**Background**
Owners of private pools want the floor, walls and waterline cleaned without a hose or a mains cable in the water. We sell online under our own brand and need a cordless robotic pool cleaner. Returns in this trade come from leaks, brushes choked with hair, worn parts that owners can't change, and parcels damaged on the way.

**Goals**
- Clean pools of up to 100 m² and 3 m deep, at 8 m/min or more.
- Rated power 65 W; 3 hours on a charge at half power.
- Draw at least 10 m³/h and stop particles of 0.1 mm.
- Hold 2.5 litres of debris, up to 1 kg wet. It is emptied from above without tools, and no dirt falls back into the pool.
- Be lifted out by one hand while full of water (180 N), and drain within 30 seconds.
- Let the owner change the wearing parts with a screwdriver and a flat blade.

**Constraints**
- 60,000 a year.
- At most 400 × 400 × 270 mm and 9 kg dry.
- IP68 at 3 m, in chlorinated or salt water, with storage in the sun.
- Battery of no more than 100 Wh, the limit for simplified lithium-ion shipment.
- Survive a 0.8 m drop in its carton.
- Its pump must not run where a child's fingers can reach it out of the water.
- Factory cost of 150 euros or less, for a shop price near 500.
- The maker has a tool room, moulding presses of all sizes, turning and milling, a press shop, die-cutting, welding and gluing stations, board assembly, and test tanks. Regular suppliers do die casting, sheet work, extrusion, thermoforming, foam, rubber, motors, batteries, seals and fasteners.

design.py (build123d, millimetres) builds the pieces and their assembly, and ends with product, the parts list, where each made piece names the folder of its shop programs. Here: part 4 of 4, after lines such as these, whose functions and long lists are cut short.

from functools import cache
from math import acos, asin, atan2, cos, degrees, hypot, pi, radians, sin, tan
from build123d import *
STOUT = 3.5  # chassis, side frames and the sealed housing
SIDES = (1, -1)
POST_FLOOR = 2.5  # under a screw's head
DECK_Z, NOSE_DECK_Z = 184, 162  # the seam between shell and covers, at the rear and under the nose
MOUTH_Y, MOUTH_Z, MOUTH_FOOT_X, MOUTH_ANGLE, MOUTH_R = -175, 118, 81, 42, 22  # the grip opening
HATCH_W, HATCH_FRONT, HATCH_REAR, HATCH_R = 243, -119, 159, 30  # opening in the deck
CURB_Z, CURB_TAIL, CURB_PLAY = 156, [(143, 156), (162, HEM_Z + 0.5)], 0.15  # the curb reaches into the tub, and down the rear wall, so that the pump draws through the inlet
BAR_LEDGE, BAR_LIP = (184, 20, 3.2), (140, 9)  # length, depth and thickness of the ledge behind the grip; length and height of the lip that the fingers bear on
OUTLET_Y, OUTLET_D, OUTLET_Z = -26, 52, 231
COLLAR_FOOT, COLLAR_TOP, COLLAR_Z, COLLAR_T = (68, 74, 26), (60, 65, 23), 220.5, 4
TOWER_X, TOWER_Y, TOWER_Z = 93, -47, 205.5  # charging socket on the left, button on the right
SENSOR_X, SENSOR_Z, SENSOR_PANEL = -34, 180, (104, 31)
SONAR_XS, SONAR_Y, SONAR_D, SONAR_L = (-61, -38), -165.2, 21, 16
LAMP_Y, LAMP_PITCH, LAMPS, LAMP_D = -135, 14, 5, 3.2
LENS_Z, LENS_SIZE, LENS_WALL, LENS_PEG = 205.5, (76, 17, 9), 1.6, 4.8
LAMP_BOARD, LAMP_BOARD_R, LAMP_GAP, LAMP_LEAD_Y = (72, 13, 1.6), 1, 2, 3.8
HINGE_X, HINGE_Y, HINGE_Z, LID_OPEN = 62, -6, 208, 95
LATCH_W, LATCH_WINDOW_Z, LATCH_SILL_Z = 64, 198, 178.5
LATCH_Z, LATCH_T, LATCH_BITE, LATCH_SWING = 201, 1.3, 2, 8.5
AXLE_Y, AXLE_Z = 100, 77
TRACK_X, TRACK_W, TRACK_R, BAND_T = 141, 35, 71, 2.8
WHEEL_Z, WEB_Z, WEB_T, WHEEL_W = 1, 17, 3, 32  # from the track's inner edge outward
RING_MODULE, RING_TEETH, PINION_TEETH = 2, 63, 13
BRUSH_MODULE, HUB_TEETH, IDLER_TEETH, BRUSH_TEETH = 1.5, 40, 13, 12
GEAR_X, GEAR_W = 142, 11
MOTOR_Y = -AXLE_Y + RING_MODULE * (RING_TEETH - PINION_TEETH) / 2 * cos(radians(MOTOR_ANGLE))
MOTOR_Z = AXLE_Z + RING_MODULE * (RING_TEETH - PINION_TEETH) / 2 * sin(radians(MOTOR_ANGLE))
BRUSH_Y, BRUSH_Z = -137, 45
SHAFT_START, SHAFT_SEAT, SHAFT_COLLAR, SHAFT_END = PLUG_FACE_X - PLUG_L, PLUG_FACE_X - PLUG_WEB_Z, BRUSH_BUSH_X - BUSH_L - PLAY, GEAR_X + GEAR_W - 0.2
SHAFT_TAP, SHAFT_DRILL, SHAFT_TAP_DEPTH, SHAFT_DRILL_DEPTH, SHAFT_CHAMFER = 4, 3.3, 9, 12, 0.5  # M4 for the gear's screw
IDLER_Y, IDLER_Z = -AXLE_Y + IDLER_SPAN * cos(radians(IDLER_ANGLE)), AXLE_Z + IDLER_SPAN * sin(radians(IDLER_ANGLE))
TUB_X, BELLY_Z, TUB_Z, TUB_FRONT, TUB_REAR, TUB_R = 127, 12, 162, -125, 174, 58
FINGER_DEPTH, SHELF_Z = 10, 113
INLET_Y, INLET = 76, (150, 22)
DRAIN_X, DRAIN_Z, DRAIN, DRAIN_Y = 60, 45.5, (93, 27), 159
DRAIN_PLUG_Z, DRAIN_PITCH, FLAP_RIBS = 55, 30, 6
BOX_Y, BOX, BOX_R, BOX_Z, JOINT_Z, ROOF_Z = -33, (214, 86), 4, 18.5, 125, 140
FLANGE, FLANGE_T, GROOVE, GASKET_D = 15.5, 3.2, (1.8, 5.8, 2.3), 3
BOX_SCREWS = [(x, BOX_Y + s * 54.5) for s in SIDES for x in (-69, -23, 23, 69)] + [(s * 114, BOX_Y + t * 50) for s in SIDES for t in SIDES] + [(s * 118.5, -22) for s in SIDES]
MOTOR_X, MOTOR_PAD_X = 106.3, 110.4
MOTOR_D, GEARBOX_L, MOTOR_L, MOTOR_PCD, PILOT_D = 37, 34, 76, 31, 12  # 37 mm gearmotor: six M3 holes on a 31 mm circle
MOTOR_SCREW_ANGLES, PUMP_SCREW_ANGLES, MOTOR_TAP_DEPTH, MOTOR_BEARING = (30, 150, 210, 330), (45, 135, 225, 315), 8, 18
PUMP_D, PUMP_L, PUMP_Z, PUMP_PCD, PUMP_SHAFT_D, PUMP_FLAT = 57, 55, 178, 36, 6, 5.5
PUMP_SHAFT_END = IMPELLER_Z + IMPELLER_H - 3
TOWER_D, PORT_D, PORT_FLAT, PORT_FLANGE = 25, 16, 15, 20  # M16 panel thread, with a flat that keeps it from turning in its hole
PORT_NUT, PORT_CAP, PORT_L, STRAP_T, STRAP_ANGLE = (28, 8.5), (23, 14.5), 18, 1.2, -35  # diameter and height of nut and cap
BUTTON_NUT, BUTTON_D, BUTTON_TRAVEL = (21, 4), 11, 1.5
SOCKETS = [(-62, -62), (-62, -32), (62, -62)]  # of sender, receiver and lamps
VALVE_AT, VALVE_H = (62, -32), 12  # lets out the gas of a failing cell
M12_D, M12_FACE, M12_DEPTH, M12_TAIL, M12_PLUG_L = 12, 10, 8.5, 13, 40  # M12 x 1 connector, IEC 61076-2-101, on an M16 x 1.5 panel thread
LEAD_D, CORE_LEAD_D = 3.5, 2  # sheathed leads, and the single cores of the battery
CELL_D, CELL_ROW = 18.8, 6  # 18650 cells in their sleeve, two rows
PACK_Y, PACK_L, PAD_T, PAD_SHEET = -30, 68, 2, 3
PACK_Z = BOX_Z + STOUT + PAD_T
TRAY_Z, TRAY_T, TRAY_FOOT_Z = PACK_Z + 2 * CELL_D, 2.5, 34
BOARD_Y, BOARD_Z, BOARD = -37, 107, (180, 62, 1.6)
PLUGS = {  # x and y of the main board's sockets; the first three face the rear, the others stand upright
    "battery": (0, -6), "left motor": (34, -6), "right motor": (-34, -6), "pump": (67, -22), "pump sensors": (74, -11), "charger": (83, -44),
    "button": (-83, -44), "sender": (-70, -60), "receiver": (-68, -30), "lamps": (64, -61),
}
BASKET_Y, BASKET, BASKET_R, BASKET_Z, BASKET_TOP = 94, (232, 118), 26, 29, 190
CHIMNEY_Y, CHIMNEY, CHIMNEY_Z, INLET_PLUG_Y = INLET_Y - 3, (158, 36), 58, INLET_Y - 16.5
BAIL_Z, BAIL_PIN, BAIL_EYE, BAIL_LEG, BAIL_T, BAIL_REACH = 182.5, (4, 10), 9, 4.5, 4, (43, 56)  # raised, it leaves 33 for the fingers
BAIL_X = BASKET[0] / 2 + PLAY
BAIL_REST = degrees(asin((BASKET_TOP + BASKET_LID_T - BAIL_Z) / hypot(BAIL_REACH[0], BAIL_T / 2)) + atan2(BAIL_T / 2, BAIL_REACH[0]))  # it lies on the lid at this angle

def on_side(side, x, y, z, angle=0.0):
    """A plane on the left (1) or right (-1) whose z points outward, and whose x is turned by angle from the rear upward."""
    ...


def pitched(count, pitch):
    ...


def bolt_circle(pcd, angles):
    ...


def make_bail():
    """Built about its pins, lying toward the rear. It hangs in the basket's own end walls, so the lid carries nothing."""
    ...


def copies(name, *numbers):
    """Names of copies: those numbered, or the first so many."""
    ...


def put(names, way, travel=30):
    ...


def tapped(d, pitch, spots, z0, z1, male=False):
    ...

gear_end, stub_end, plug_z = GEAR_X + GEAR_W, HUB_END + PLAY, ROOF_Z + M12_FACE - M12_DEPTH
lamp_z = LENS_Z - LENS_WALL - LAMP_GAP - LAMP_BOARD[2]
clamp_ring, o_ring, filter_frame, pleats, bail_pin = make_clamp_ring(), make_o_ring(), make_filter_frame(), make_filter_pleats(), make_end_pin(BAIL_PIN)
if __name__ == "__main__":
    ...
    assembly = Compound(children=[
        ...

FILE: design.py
        Pos(0, BASKET_Y, BAIL_Z) * Rot(BAIL_REST, 0, 0) * make_bail(),  # Bail-1
        *[on_side(s, BAIL_X + BAIL_LEG - BAIL_PIN[1], BASKET_Y, BAIL_Z) * bail_pin for s in SIDES],  # Bail pin
    ])

    def made(name, material, finish, folder=None):
        return {name: {"folder": folder or name.lower().replace(" ", "_"), "material": material, "finish": finish}}

    def stainless(size, *names):
        return {name: {"bought": size, "material": "stainless steel 316", "finish": "stainless steel"} for name in names}

    SHELL, BLACK, GREY, TEAL, WHITE = "#343538 plastic", "#1b1b1d plastic", "#58595c plastic", "#10c4ae plastic", "white plastic"
    GEARMOTOR = "brushless planetary gear motor 37 mm, 24 V 10 W, 27:1, 130 rpm, 0.55 N m, Hall sensors, stainless shaft"
    PUMP_MOTOR = "brushless motor 57 mm, 24 V 45 W, 3000 rpm, 0.13 N m, Hall sensors, stainless shaft"
    SOCKET = "sealed charging socket M16, 2 poles, 30 V 5 A, IP68, with flat, nut and tethered cap"
    BUTTON = "sealed push button M16, momentary, 36 V 1 A, IP68, with flat and nut"
    M12_SOCKET = "sealed panel socket M12 A, 8 poles, rear mount, 30 V 2 A, plastic, IP68, with flat and nut"
    VALVE = "sealed pressure relief valve M16, opens outward at 0.7 bar, plastic, IP68, with flat and nut"
    UP, DOWN, FRONT, REAR, ACROSS = [0, 0, 1], [0, 0, -1], [0, -1, 0], [0, 1, 0], [1, 0, 0]
    HANDS = [(1, 1, "left"), (2, -1, "right")]  # number of the copies, side, name
    MIDDLE_POINT = [(0, 0)]

    def plug(name):
        x, y = PLUGS[name]
        return ["frame", [x, y - 4, BOARD_Z + 5], FRONT] if y > BOARD_Y + BOARD[1] / 2 - 1 else ["frame", [x, y, BOARD_Z + 10], DOWN]

    def lead(*through, d=LEAD_D, finish="black rubber"):
        return {"d": d, "finish": finish, "through": list(through)}

    def to_socket(k, down_x, up_x, top_z):
        """From the nose through a hanging loop, which lets the hood be lifted and laid aside, to a plug on the sealed unit."""
        (x, y), loop_y = SOCKETS[k], BOX_Y - BOX[1] / 2 - FLANGE - 9
        return [
            ["frame", [down_x, HATCH_FRONT, SENSOR_Z], REAR], ["frame", [down_x, loop_y, CURB_Z], DOWN], ["frame", [down_x, loop_y, SHELF_Z], DOWN], ["frame", [up_x, loop_y, SHELF_Z], UP],
            ["frame", [up_x, loop_y, SENSOR_Z], UP], ["frame", [(x + up_x) / 2, (y + loop_y) / 2, top_z], [x - up_x, y - loop_y, 0]], ["frame", [x, y, plug_z + M12_PLUG_L], DOWN],
        ]

    gap_y = BOX_Y + BOX[1] / 2 - 4  # leads rise here, behind the main board

    product = {
        "name": "Cordless tracked pool cleaner",
        "yearly": 60000,
        "pieces": {
            **made("Tub", "ABS", BLACK), **made("Left frame", "PBT-GF30", BLACK), **made("Right frame", "PBT-GF30", BLACK),
            **made("Drain flap", "TPE", "black rubber"), **made("Vent plug", "TPE", "black rubber"), **made("Front skirt", "TPE", "black rubber"), **made("Rear skirt", "TPE", "black rubber"), **made("Float", "foam", "grey foam"),
            **made("Body shell", "ASA", SHELL), **made("Screw cap", "TPE", SHELL), **made("Grip trim", "ASA", TEAL), **made("Nose", "ASA", SHELL),
            **made("Sensor panel", "ASA", SHELL), **made("Lamp lens", "PC", "clear"), **made("Lamp board", "FR4", "green"), **made("Top cover", "ASA", SHELL),
            **made("Left accent", "ASA", TEAL), **made("Right accent", "ASA", TEAL), **made("Outlet grille", "ASA", BLACK),
            **made("Hinge bracket", "PBT-GF30", BLACK), **made("Hinge arm", "PBT-GF30", BLACK), **made("Lid", "ASA", SHELL), **made("Lid latch", "acetal (POM)", BLACK),
            **made("Track", "TPU", "#222224 rubber"), **made("Drive wheel", "acetal (POM)", BLACK), **made("Idler wheel", "acetal (POM)", BLACK),
            **made("Wheel bush", "HDPE", WHITE), **made("Retaining disc", "PA6", WHITE), **made("Wheel cover", "ASA", GREY), **made("Side panel", "ASA", GREY),
            **made("Pinion", "PBT-GF30", WHITE), **made("Idler gear", "acetal (POM)", WHITE), **made("Brush gear", "PBT-GF30", WHITE),
            **made("Frame bush", "acetal (POM)", WHITE, "shaft_bush"), **made("Roller bush", "acetal (POM)", WHITE, "shaft_bush"),
            **made("Brush sleeve", "TPE", "#18181a rubber"), **made("Brush core", "ABS", "grey plastic"), **made("Drive plug", "ABS", "#b4b6b8 plastic"), **made("Idle plug", "ABS", "#b4b6b8 plastic"),
            **made("Brush shaft", "stainless steel 316", "stainless steel"), **made("Clamp ring", "stainless steel 316", "stainless steel"),
            **made("Centre support", "PBT-GF30", BLACK), **made("Housing", "PC-ABS V0", "#3c3e42 plastic"), **made("Housing cover", "PC-ABS V0", "#3c3e42 plastic"), **made("Gasket", "silicone", "red silicone"),
            **made("Impeller", "PA6-GF30", BLACK), **made("Pump duct", "ABS", BLACK), **made("Battery pad", "foam", "black foam"), **made("Tray", "PC-ABS V0", BLACK), **made("Main board", "FR4", "green"),
            **made("Basket", "PP", WHITE), **made("Basket lid", "PP", WHITE), **made("Bail", "PBT-GF30", GREY), **made("Inlet flap", "TPE", "black rubber"), **made("Filter frame", "ABS", WHITE),
            **made("Side mesh", "fabric", "#e4e6e8 fabric"), **made("End mesh", "fabric", "#e4e6e8 fabric"), **made("Lid mesh", "fabric", "#e4e6e8 fabric"),
            **stainless("TAPPING 2.9x9.5", "Cover screw", "Sensor panel screw", "Lens screw", "Bracket screw", "Latch screw", "Board screw", "Support screw"), **stainless("TAPPING 2.9x13", "Arm screw"),
            **stainless("TAPPING 3.5x13", "Frame screw", "Shell screw", "Idler screw", "Housing screw", "Duct screw", "Tray screw"),
            **stainless("TAPPING 4.2x13", "Fascia screw", "Wheel screw", "Unit screw"),
            **stainless("ISO7045 M3x12 with locking patch", "Motor screw"), **stainless("ISO7045 M3x10 with locking patch", "Impeller screw"), **stainless("ISO7045 M4x8 with locking patch", "Gear screw"),
            **stainless("end-knurled grooved pin 4 x 20", "Hinge pin"), **stainless("end-knurled grooved pin 4 x 10", "Bail pin"), **stainless("centre-knurled grooved pin 8 x 35, to ISO 8742", "Centre pin"),
            "Gear washer": {"bought": "large washer ISO7093 M4, 12 x 1, stainless steel", "material": "stainless steel 316", "finish": "stainless steel", "grams": 0.8},
            "Sealing washer": {"bought": "bonded seal M3, 3.6 x 7.5 x 1, stainless steel with an FKM lip", "material": "stainless steel 316", "finish": "stainless steel", "grams": 0.2},
            "O-ring": {"bought": "O-ring 3 x 1.5, FKM", "material": "rubber FKM", "finish": "brown rubber", "grams": 0.05},
            "Gearmotor": {"bought": GEARMOTOR, "material": "steel", "finish": "zinc steel", "grams": 400, "threads": tapped(3, 0.5, bolt_circle(MOTOR_PCD, range(30, 360, 60)), 0, -MOTOR_TAP_DEPTH)},
            "Gearmotor shaft": {"bought": GEARMOTOR, "material": "stainless steel 316", "finish": "stainless steel", "grams": 25, "threads": tapped(SHAFT_TAP, 0.7, MIDDLE_POINT, SHAFT_END - MOTOR_X, SHAFT_END - MOTOR_X - SHAFT_TAP_DEPTH)},
            "Pump motor": {"bought": PUMP_MOTOR, "material": "steel", "finish": "black steel", "grams": 530, "threads": tapped(3, 0.5, bolt_circle(PUMP_PCD, PUMP_SCREW_ANGLES), 0, -MOTOR_TAP_DEPTH)},
            "Pump shaft": {"bought": PUMP_MOTOR, "material": "stainless steel 316", "finish": "stainless steel", "grams": 12, "threads": tapped(3, 0.5, MIDDLE_POINT, PUMP_SHAFT_END - PUMP_Z, PUMP_SHAFT_END - PUMP_Z - SHAFT_TAP_DEPTH)},
            "Drive seal": {"bought": "rotary shaft seal 8 x 16 x 5, type A, FKM, stainless spring, packed with grease", "material": "rubber FKM", "finish": "brown rubber", "grams": 2},
            "Pump seal": {"bought": "rotary shaft seal 6 x 16 x 7, type A, FKM, stainless spring, packed with grease", "material": "rubber FKM", "finish": "brown rubber", "grams": 2.7},
            "Battery": {"bought": "lithium-ion battery pack 6S2P 18650, 21.6 V 4.6 Ah, with protection board, fuse and thermistor", "material": "cells", "finish": "blue plastic", "grams": 620},
            "Desiccant": {"bought": "silica gel sachet 5 g, self-adhesive", "material": "paper", "finish": "white paper", "grams": 6},
            "Charging socket": {"bought": SOCKET, "material": "PA6", "finish": BLACK, "grams": 12, "threads": tapped(PORT_D, 1, MIDDLE_POINT, -STOUT, PORT_L, True)},
            "Socket nut": {"bought": SOCKET, "material": "PA6", "finish": BLACK, "grams": 3.5, "threads": tapped(PORT_D, 1, MIDDLE_POINT, 0, PORT_NUT[1])},
            "Socket cap": {"bought": SOCKET, "material": "PA6", "finish": BLACK, "grams": 4, "threads": tapped(PORT_D, 1, MIDDLE_POINT, PORT_NUT[1] + STRAP_T, PORT_L + 0.5)},
            "Cap strap": {"bought": SOCKET, "material": "silicone", "finish": "#4a4a4c rubber", "grams": 0.5},
            "Button body": {"bought": BUTTON, "material": "PA6", "finish": BLACK, "grams": 9, "threads": tapped(PORT_D, 1, MIDDLE_POINT, -STOUT, BUTTON_NUT[1] + 1, True)},
            "Button": {"bought": BUTTON, "material": "PA6", "finish": BLACK, "grams": 0.5},
            "Button nut": {"bought": BUTTON, "material": "PA6", "finish": BLACK, "grams": 0.7, "threads": tapped(PORT_D, 1, MIDDLE_POINT, 0, BUTTON_NUT[1])},
            "Sensor socket": {"bought": M12_SOCKET, "material": "PA6", "finish": BLACK, "grams": 6, "threads": tapped(PORT_D, 1.5, MIDDLE_POINT, 0, M12_FACE, True) + tapped(M12_D, 1, MIDDLE_POINT, M12_FACE, M12_FACE - M12_DEPTH)},
            "Sensor socket nut": {"bought": M12_SOCKET, "material": "PA6", "finish": BLACK, "grams": 0.5, "threads": tapped(PORT_D, 1.5, MIDDLE_POINT, STOUT, STOUT + 3)},
            "Relief valve": {"bought": VALVE, "material": "PA6", "finish": BLACK, "grams": 4, "threads": tapped(PORT_D, 1.5, MIDDLE_POINT, 0, VALVE_H, True)},
            "Valve nut": {"bought": VALVE, "material": "PA6", "finish": BLACK, "grams": 0.5, "threads": tapped(PORT_D, 1.5, MIDDLE_POINT, STOUT, STOUT + 3)},
            "Sensor plug": {"bought": "sealed moulded plug M12 A, 8 poles, straight, 30 V 2 A, plastic, IP68", "material": "PA6", "finish": BLACK, "grams": 7, "threads": tapped(M12_D, 1, MIDDLE_POINT, 0, M12_DEPTH, True)},
            "Sonar": {"bought": "potted underwater ultrasonic transducer 21 mm, 200 kHz, with lead, IP68", "material": "ABS", "finish": "#2a2b2d plastic", "grams": 12},
            "Potting": {"bought": "polyurethane potting resin", "material": "resin", "finish": "black plastic", "grams": 4},
            "Filter pleats": {"bought": "pleated polyester filter medium, 10 to 50 microns", "material": "fabric", "finish": "white fabric", "grams": 22},
        },

        "bodies": {
            "frame": ["Tub-1"],
            **{f"{hand} drive wheel": [f"Drive wheel-{k}", f"Wheel cover-{k}"] for k, _, hand in HANDS},
            **{f"{hand} idler wheel": [f"Idler wheel-{k}", f"Wheel cover-{k + 2}"] for k, _, hand in HANDS},
            **{f"{hand} pinion": [f"{name}-{k}" for name in ("Gearmotor shaft", "Pinion", "Gear washer", "Gear screw")] for k, _, hand in HANDS},
            **{f"{hand} idler gear": [f"Idler gear-{k}"] for k, _, hand in HANDS},
            **{f"{hand} brush": [f"{name}-{k}" for name in ("Brush core", "Brush sleeve", "Drive plug", "Idle plug", "Roller bush", "Brush shaft", "Brush gear")] + [f"Gear washer-{k + 2}", f"Gear screw-{k + 2}"] for k, _, hand in HANDS},
            "impeller": ["Pump shaft-1", "Impeller-1", "Impeller screw-1"],
            "lid": ["Lid-1", "Lid latch-1", *copies("Latch screw", 2), *copies("Hinge arm", 2), *copies("Arm screw", 4)],
            "basket": ["Basket-1", "Basket lid-1", "Lid mesh-1", "Inlet flap-1", *[copy for name in ("Side mesh", "End mesh", "Filter frame", "Filter pleats") for copy in copies(name, 2)]],
            "bail": ["Bail-1", *copies("Bail pin", 2)],
            "button": ["Button-1"],
        },
        "joins": [
            *[[name, "Tub-1", "snap"] for name in [*copies("Drain flap", 2), "Front skirt-1", "Rear skirt-1"]],
            ["Vent plug-1", "Tub-1", "press"],
            *[[name, "Housing cover-1", "press"] for name in copies("Float", 2)],
            *[[name, "Body shell-1", "press"] for name in copies("Screw cap", 2)],
            ["Grip trim-1", "Body shell-1", "snap"], ["Outlet grille-1", "Top cover-1", "snap"],
            *[[name, "Sensor panel-1", "glue"] for name in copies("Sonar", 2)],
            ["Potting-1", "Lamp lens-1", "glue"], ["Potting-1", "Lamp board-1", "glue"],
            *[[name, "Top cover-1", "weld"] for name in ("Left accent-1", "Right accent-1")],
            *[[f"Hinge pin-{k}", f"Hinge bracket-{k}", "press"] for k in (1, 2)],
            ["Centre pin-1", "Centre support-1", "press"], ["Desiccant-1", "Housing-1", "glue"], ["Battery pad-1", "Housing-1", "glue"],
            *[[name, "Housing cover-1", "press"] for name in copies("Pump seal", 2)],
            *[join for k, _, hand in HANDS for join in (
                [f"Drive seal-{k}", "Housing-1", "press"], [f"Drive seal-{k + 2}", "Housing-1", "press"],
                [f"Wheel cover-{k}", f"Drive wheel-{k}", "snap"], [f"Wheel cover-{k + 2}", f"Idler wheel-{k}", "snap"],
                [f"Side panel-{k}", f"{hand.title()} frame-1", "snap"],
                [f"Frame bush-{k}", f"{hand.title()} frame-1", "press"], [f"Frame bush-{k + 2}", f"{hand.title()} frame-1", "press"],
                [f"Brush sleeve-{k}", f"Brush core-{k}", "snap"], [f"Drive plug-{k}", f"Brush core-{k}", "glue"], [f"Idle plug-{k}", f"Brush core-{k}", "glue"],
                [f"Roller bush-{k}", f"Idle plug-{k}", "press"], [f"Brush shaft-{k}", f"Drive plug-{k}", "press"],
            )],
            # The cloth itself doesn't melt: the plastic of the frame is melted through it
            *[join for k in (1, 2) for join in ([f"End mesh-{k}", "Basket-1", "weld"], [f"Side mesh-{k}", f"Filter frame-{k}", "weld"])],
            ["Lid mesh-1", "Basket lid-1", "weld"], ["Basket lid-1", "Basket-1", "snap"], ["Inlet flap-1", "Basket-1", "snap"],
            *[join for k in (1, 2) for join in ([f"Filter pleats-{k}", f"Filter frame-{k}", "glue"], [f"Bail pin-{k}", "Bail-1", "press"])],
        ],
        "joints": [
            *[{"name": f"{hand} {name}", "type": "hinge", "on": "frame", "moves": f"{hand} {name}", "at": [s * x, y, z], "axis": ACROSS} for _, s, hand in HANDS for name, x, y, z in (
                ("drive wheel", TRACK_X + WEB_Z, -AXLE_Y, AXLE_Z), ("idler wheel", TRACK_X + WEB_Z, AXLE_Y, AXLE_Z),
                ("pinion", MOTOR_X, MOTOR_Y, MOTOR_Z), ("idler gear", GEAR_X, IDLER_Y, IDLER_Z), ("brush", TUB_X, BRUSH_Y, BRUSH_Z),
            )],
            {"name": "impeller", "type": "hinge", "on": "frame", "moves": "impeller", "at": [0, OUTLET_Y, PUMP_Z], "axis": UP},
            # A hand only moves these three: the lid is latched shut or leans on its stops, the basket stands between the tub's ribs and the lid's, and the bail lies on it
            {"name": "lid", "type": "hinge", "on": "frame", "moves": "lid", "at": [0, HINGE_Y, HINGE_Z], "axis": ACROSS, "range": [0, LID_OPEN], "after": {"latch": LATCH_SWING}, "holds_by": "hand"},
            {"name": "basket", "type": "slide", "on": "frame", "moves": "basket", "at": [0, BASKET_Y, BASKET_Z], "axis": UP, "range": [0, 200], "after": {"latch": LATCH_SWING, "lid": LID_OPEN}, "comes_out": True, "holds_by": "hand"},
            {"name": "bail", "type": "hinge", "on": "basket", "moves": "bail", "at": [0, BASKET_Y, BAIL_Z], "axis": ACROSS, "range": [0, round(180 - 2 * BAIL_REST, 1)], "after": {"latch": LATCH_SWING, "lid": LID_OPEN}, "holds_by": "hand"},
            {"name": "button", "type": "slide", "on": "frame", "moves": "button", "at": [-TOWER_X, TOWER_Y, TOWER_Z], "axis": DOWN, "range": [0, BUTTON_TRAVEL]},
        ],
        "stops": [{"joint": "lid", "at": LID_OPEN, "between": ["Hinge arm-1", "Hinge bracket-1"]}],
        "couples": [couple for k, _, hand in HANDS for couple in (
            {"follows": f"{hand} pinion", "drive": f"{hand} drive wheel", "ratio": RING_TEETH / PINION_TEETH, "between": [f"Pinion-{k}", f"Drive wheel-{k}"]},
            {"follows": f"{hand} idler wheel", "drive": f"{hand} drive wheel", "between": [f"Idler wheel-{k}", f"Drive wheel-{k}"], "belt": f"Track-{k}"},
            {"follows": f"{hand} idler gear", "drive": f"{hand} drive wheel", "ratio": -HUB_TEETH / IDLER_TEETH, "between": [f"Idler gear-{k}", f"Drive wheel-{k}"]},
            {"follows": f"{hand} brush", "drive": f"{hand} idler gear", "ratio": -IDLER_TEETH / BRUSH_TEETH, "between": [f"Brush gear-{k}", f"Idler gear-{k}"]},
        )],
        "limbs": [
            {"name": "latch", "of": "Lid latch-1", "box": [[-LATCH_W / 2, HATCH_REAR - 4, DECK_Z - 10], [LATCH_W / 2, HATCH_REAR + 10, LATCH_Z - POST_FLOOR - 0.5]], "at": [0, HATCH_REAR - 1.4, LATCH_Z - POST_FLOOR - 0.5], "axis": [-1, 0, 0], "range": [0, LATCH_SWING]},
            *[{"name": f"{hand} drain", "of": f"Drain flap-{k}", "box": [[-DRAIN[0] / 2, DRAIN_Z - DRAIN_PLUG_Z + 4.5, -1], [DRAIN[0] / 2, DRAIN[1] / 2, 7]], "at": [s * DRAIN_X, DRAIN_Y + 0.4, DRAIN_PLUG_Z - 4.5], "axis": ACROSS, "range": [0, 60]} for k, s, hand in HANDS],
            {"name": "inlet", "of": "Inlet flap-1", "box": [[-CHIMNEY[0] / 2, 4.8, -1], [CHIMNEY[0] / 2, CHIMNEY[1], 3]], "at": [0, INLET_PLUG_Y + 4.8, CHIMNEY_Z + 0.4], "axis": ACROSS, "range": [0, 60]},
        ],
        "drives": [
            *[{"joint": f"{hand} drive wheel", "by": [f"Gearmotor-{k}", f"Gearmotor shaft-{k}"], "rated": 2.4, "peak": 4.4, "speed": 131} for k, _, hand in HANDS],
            {"joint": "impeller", "by": ["Pump motor-1", "Pump shaft-1"], "rated": 0.13, "peak": 0.15, "speed": 16200},
        ],
        "tools": [{"on": "Basket-1", "at": [0, BASKET_Y, CHIMNEY_Z], "payload_kg": 1}],
        "rolls": {"along": FRONT, "wheels": [[f"{hand} drive wheel", f"Drive wheel-{k}"] for k, _, hand in HANDS]},
        # Pack: 21.6 V (25.2 V full), through its protection and the board's 6.3 A fuse to the load switch Q2; plus, minus and thermistor to J1.
        #   Button: lead to J6. A press turns Q2 on, and the controller holds it; another press, or the end of the run, turns it off. That cuts the drives, and the pack gives under 5 microamperes.
        # Motor rail, behind Q2: 3.1 A rated, 5.9 A at the drivers' limits. Each driver bears 8 A, gives three sine phases, and has its own enable and fault line.
        #   Left and right gearmotor, 0.5 A each and 1.1 A crest at peak torque, limited to 1.2 A: drivers U4 and U5, leads to J2 and J3, which also carry their Hall sensors.
        #   Pump motor, 2.1 A and 2.8 A crest at peak torque, limited to 3.5 A: driver U6, lead to J4; its Hall sensors to J10.
        #   Charging socket, 25.2 V and 2.6 A: lead to J5, and by switch Q5 and a diode to the pack. Q5 is on only while the thermistor reads 0 to 45 C, and no motor runs then.
        #   Sonar sender: push-pull driver U8, which swings it by the pack's whole voltage, to J7.
        # Logic rail: 3.3 V and 0.3 A from the step-down converter behind Q2, for controller, radio, inertial sensor, Hall sensors, lamps (J9) and the sonar's receiver (J8).
        #   Sender, receiver and lamp board each hang on a plug and a sealed socket. The motors start only once the sonar rings as it does in water. The robot has no brake and no emergency stop.
        "cables": [
            *[lead(
                ["frame", [x, PACK_Y + PACK_L / 2, PACK_Z + CELL_D + 3], REAR], ["frame", [x, gap_y + 1.5, TRAY_Z + 10], UP], ["frame", [x, gap_y, BOARD_Z - 8], UP],
                ["frame", [x, PLUGS["battery"][1] - 8, BOARD_Z + 5], FRONT], d=CORE_LEAD_D, finish=f"{colour} rubber",
            ) for x, colour in zip(pitched(3, 4), ("white", "black", "red"))],
            *[lead(["frame", [s * (MOTOR_X - MOTOR_L + 4), MOTOR_Y + MOTOR_D / 2 - 1.5, MOTOR_Z], REAR], ["frame", [PLUGS[f"{hand} motor"][0], gap_y - 13, MOTOR_Z], REAR], ["frame", [PLUGS[f"{hand} motor"][0], gap_y, BOARD_Z - 8], UP], plug(f"{hand} motor")) for _, s, hand in HANDS],
            *[lead(["frame", [PUMP_D / 2 * cos(radians(a)), OUTLET_Y + PUMP_D / 2 * sin(radians(a)), PUMP_Z - PUMP_L + 9], ACROSS], plug(name)) for a, name in ((0, "pump"), (20, "pump sensors"))],
            lead(["frame", [TOWER_X, TOWER_Y, TOWER_Z - 24], DOWN], ["frame", [TOWER_X, TOWER_Y, ROOF_Z + 4], DOWN], plug("charger"), finish="red rubber"),
            lead(["frame", [-TOWER_X, TOWER_Y, TOWER_Z - 24], DOWN], ["frame", [-TOWER_X, TOWER_Y, ROOF_Z + 4], DOWN], plug("button")),
            *[lead(["frame", [x, y, ROOF_Z - M12_TAIL], DOWN], plug(name)) for (x, y), name in zip(SOCKETS, ("sender", "receiver", "lamps"))],
            lead(["frame", [SONAR_XS[0], SONAR_Y + SONAR_L, SENSOR_Z], REAR], *to_socket(0, SONAR_XS[0] - 5, -42, 196)),
            lead(["frame", [SONAR_XS[1], SONAR_Y + SONAR_L, SENSOR_Z], REAR], *to_socket(1, SONAR_XS[1] + 5, -9, 205)),
            lead(*[["frame", [0, LAMP_Y + LAMP_LEAD_Y, z], DOWN] for z in (lamp_z, LENS_Z - LENS_SIZE[2])], *to_socket(2, 0, 26, 200)),
        ],
        "order": [
            {"group": "pump head", "steps": [
                {"put": ["Housing cover-1"]}, put(["Pump motor-1", "Pump shaft-1"], DOWN, 100), put("Pump seal-1", UP, 40), put("Pump seal-2", UP, 40),
                put(copies("O-ring", 9, 10, 11, 12), UP), put("Clamp ring-3", UP, 50), put(copies("Sealing washer", 9, 10, 11, 12), UP), put(copies("Motor screw", 9, 10, 11, 12), UP, 50),
                put("Charging socket-1", DOWN, 110), put("Socket nut-1", UP), put(["Button body-1", "Button-1"], DOWN, 100), put("Button nut-1", UP),
                put([*copies("Sensor socket", 3), "Relief valve-1"], DOWN, 45), put([*copies("Sensor socket nut", 3), "Valve nut-1"], UP),
                put("Impeller-1", UP), put("Impeller screw-1", UP), put("Pump duct-1", UP, 80), put(copies("Duct screw", 4), UP, 70),
            ]},
            {"group": "sealed unit", "steps": [
                {"put": ["Housing-1"]}, put("Battery pad-1", UP, 110), put("Battery-1", UP, 110), put("Desiccant-1", UP, 110),
                *[step for k, s, _ in HANDS for step in (
                    {"put": [f"Gearmotor-{k}", f"Gearmotor shaft-{k}"], "path": [[-s * 48, 0, 0], [0, 0, 70]]}, put(f"Drive seal-{k}", [s, 0, 0], 50), put(f"Drive seal-{k + 2}", [s, 0, 0], 50),
                    put(copies("O-ring", *range(4 * k - 3, 4 * k + 1)), [s, 0, 0]), put(f"Clamp ring-{k}", [s, 0, 0], 50),
                    put(copies("Sealing washer", *range(4 * k - 3, 4 * k + 1)), [s, 0, 0]), put(copies("Motor screw", *range(4 * k - 3, 4 * k + 1)), [s, 0, 0]),
                )],
                put("Tray-1", UP, 100), put(copies("Tray screw", 2), UP, 110), put("Main board-1", UP), put(copies("Board screw", 4), UP, 40),
                put("Gasket-1", UP), put("@pump head", UP), put(copies("Housing screw", len(BOX_SCREWS)), UP, 40),
            ]},
            {"group": "nose", "steps": [
                {"group": "lamps", "steps": [{"put": ["Lamp lens-1"]}, put("Lamp board-1", DOWN), {"put": ["Potting-1"], "in_place": "poured"}]},
                {"put": ["Nose-1"]}, put("Sensor panel-1", FRONT), put(copies("Sensor panel screw", 2), DOWN, 50), put(copies("Sonar", 2), FRONT),
                put("@lamps", DOWN, 55), put(copies("Lens screw", 2), DOWN, 50),
            ]},
            *[{"group": f"{hand} hinge", "steps": [{"put": [f"Hinge bracket-{k}"]}, put(f"Hinge arm-{k}", DOWN), put(f"Hinge pin-{k}", ACROSS)]} for k, _, hand in HANDS],
            {"group": "top", "steps": [
                {"put": ["Top cover-1"]}, put("Outlet grille-1", UP),
                *[step for _, s, hand in HANDS for step in ({"put": [f"{hand.title()} accent-1"], "path": [[-s * 3.5, 0, 0], [0, 0, -40]]}, put(f"@{hand} hinge", DOWN, 60))],
                put(copies("Bracket screw", 4), DOWN, 50), put("Lid-1", UP, 50), put(copies("Arm screw", 4), DOWN, 50),
                {"put": ["Lid latch-1"], "path": [[0, 0, -50]]}, put(copies("Latch screw", 2), DOWN, 50),
            ]},
            {"group": "hood", "steps": [
                {"put": ["Body shell-1"]}, put("Grip trim-1", FRONT, 50),
                put(copies("Shell screw", 4), UP, 40),
                {"put": ["@top"], "path": [[0, -3, 0], [0, 0, 60]]}, put("@nose", UP, 50), put(copies("Cover screw", 6), DOWN, 130),
            ]},
            {"group": "basket lid", "steps": [{"put": ["Basket lid-1"]}, put("Lid mesh-1", DOWN)]},
            *[{"group": f"cassette {k}", "steps": [{"put": [f"Filter frame-{k}"]}, put(f"Filter pleats-{k}", [0, -s, 0]), put(f"Side mesh-{k}", [0, s, 0])]} for k, s, _ in HANDS],
            {"group": "basket", "steps": [
                {"put": ["Basket-1"]}, *[{"put": [f"End mesh-{k}"], "path": [[-s * 8, 0, 0], [0, 0, 160]]} for k, s, _ in HANDS],
                put("Inlet flap-1", UP, 150), *[put(f"@cassette {k}", UP, 170) for k in (1, 2)], put("@basket lid", UP),
                put("Bail-1", UP), *[put(f"Bail pin-{k}", [s, 0, 0]) for k, s, _ in HANDS],
            ]},
            {"group": "support", "steps": [{"put": ["Centre support-1"]}, put("Centre pin-1", ACROSS, 45)]},
            *[group for k, s, hand in HANDS for group in (
                {"group": f"{hand} roller", "steps": [
                    {"put": [f"Brush core-{k}"]}, {"put": [f"Brush sleeve-{k}"], "in_place": "wound"}, put(f"Drive plug-{k}", [s, 0, 0]), put(f"Brush shaft-{k}", [s, 0, 0]),
                    put(f"Idle plug-{k}", [-s, 0, 0]), put(f"Roller bush-{k}", [-s, 0, 0]),
                ]},
                {"group": f"{hand} frame", "steps": [{"put": [f"{hand.title()} frame-1"]}, put(copies("Frame bush", k, k + 2), [s, 0, 0])]},
                {"group": f"{hand} track", "steps": [{"put": [f"Track-{k}"]}, put([f"Drive wheel-{k}", f"Idler wheel-{k}"], [-s, 0, 0], 40)]},
            )],
            {"put": ["Tub-1"]}, put(copies("Drain flap", 2), REAR), put("Vent plug-1", REAR), put(["Front skirt-1", "Rear skirt-1"], DOWN),
            put("@support", FRONT, 50), put(copies("Support screw", 2), FRONT, 70),
            put("@sealed unit", UP, 160), put("@basket", UP, 160),
            *[step for k, s, hand in HANDS for out in [[s, 0, 0]] for step in (
                put(f"@{hand} roller", out, 170), put(f"@{hand} frame", out, 60), put(copies("Frame screw", *range(5 * k - 4, 5 * k + 1)), out, 60),
                put([f"Pinion-{k}", f"Idler gear-{k}"], out, 40), put(f"Brush gear-{k}", out, 40), put(copies("Gear washer", k, k + 2, k + 4), out),
                put([*copies("Gear screw", k, k + 2), f"Idler screw-{k}"], out, 40), put(copies("Wheel bush", k, k + 2), out, 40), put(f"@{hand} track", out, 50),
                put(copies("Retaining disc", k, k + 2), out), put(copies("Wheel screw", k, k + 2), out), put(copies("Wheel cover", k, k + 2), out), put(f"Side panel-{k}", out),
            )],
            put(copies("Unit screw", 4), DOWN),  # only now that both frames have centred the sealed unit by its necks
            put(copies("Sensor plug", 3), UP), put(copies("Float", 2), UP, 90), put("@hood", UP, 170), put(copies("Fascia screw", 2), FRONT), put(copies("Screw cap", 2), FRONT),
            put("Cap strap-1", UP), put("Socket cap-1", UP),
        ],
        "show": [
            {"move": {"button": BUTTON_TRAVEL}, "seconds": 0.2},
            {"move": {"button": 0}, "light": True, "seconds": 0.2},
            {"move": {"inlet": 45, "impeller": 360}, "seconds": 0.3},
            {"move": {"roll": 300, "impeller": 2880}, "seconds": 2, "steady": True},
            {"move": {"inlet": 0, "left drain": 45, "right drain": 45, "latch": LATCH_SWING}, "seconds": 0.4},
            {"move": {"lid": LID_OPEN}, "seconds": 1},
            {"move": {"bail": round(90 - BAIL_REST)}, "seconds": 0.4},
            {"move": {"basket": 150}, "seconds": 1.2},
        ],
        "spec": {
            "size": [360, 360, 240], "grams": 8000, "volts": 21.6, "watts": 65, "ip": 68, "run_hours": 3,
            "flows": [{"of": "water", "bar": 0.05, "in": [0, INLET_Y, BELLY_Z + 2], "out": [OUTLET_D / 2 - 11, OUTLET_Y + 6, COLLAR_Z], "open": {"inlet": 45}, "bore": 4}],
            "loads": [
                {"on": "Body shell-1", "newtons": 180, "way": FRONT, "at": [0, MOUTH_Y + BAR_LEDGE[1], MOUTH_Z]},  # lifted by its grip, full of water
                {"in": "Housing-1", "bar": 0.5},  # the leak test
            ],
        },
    }
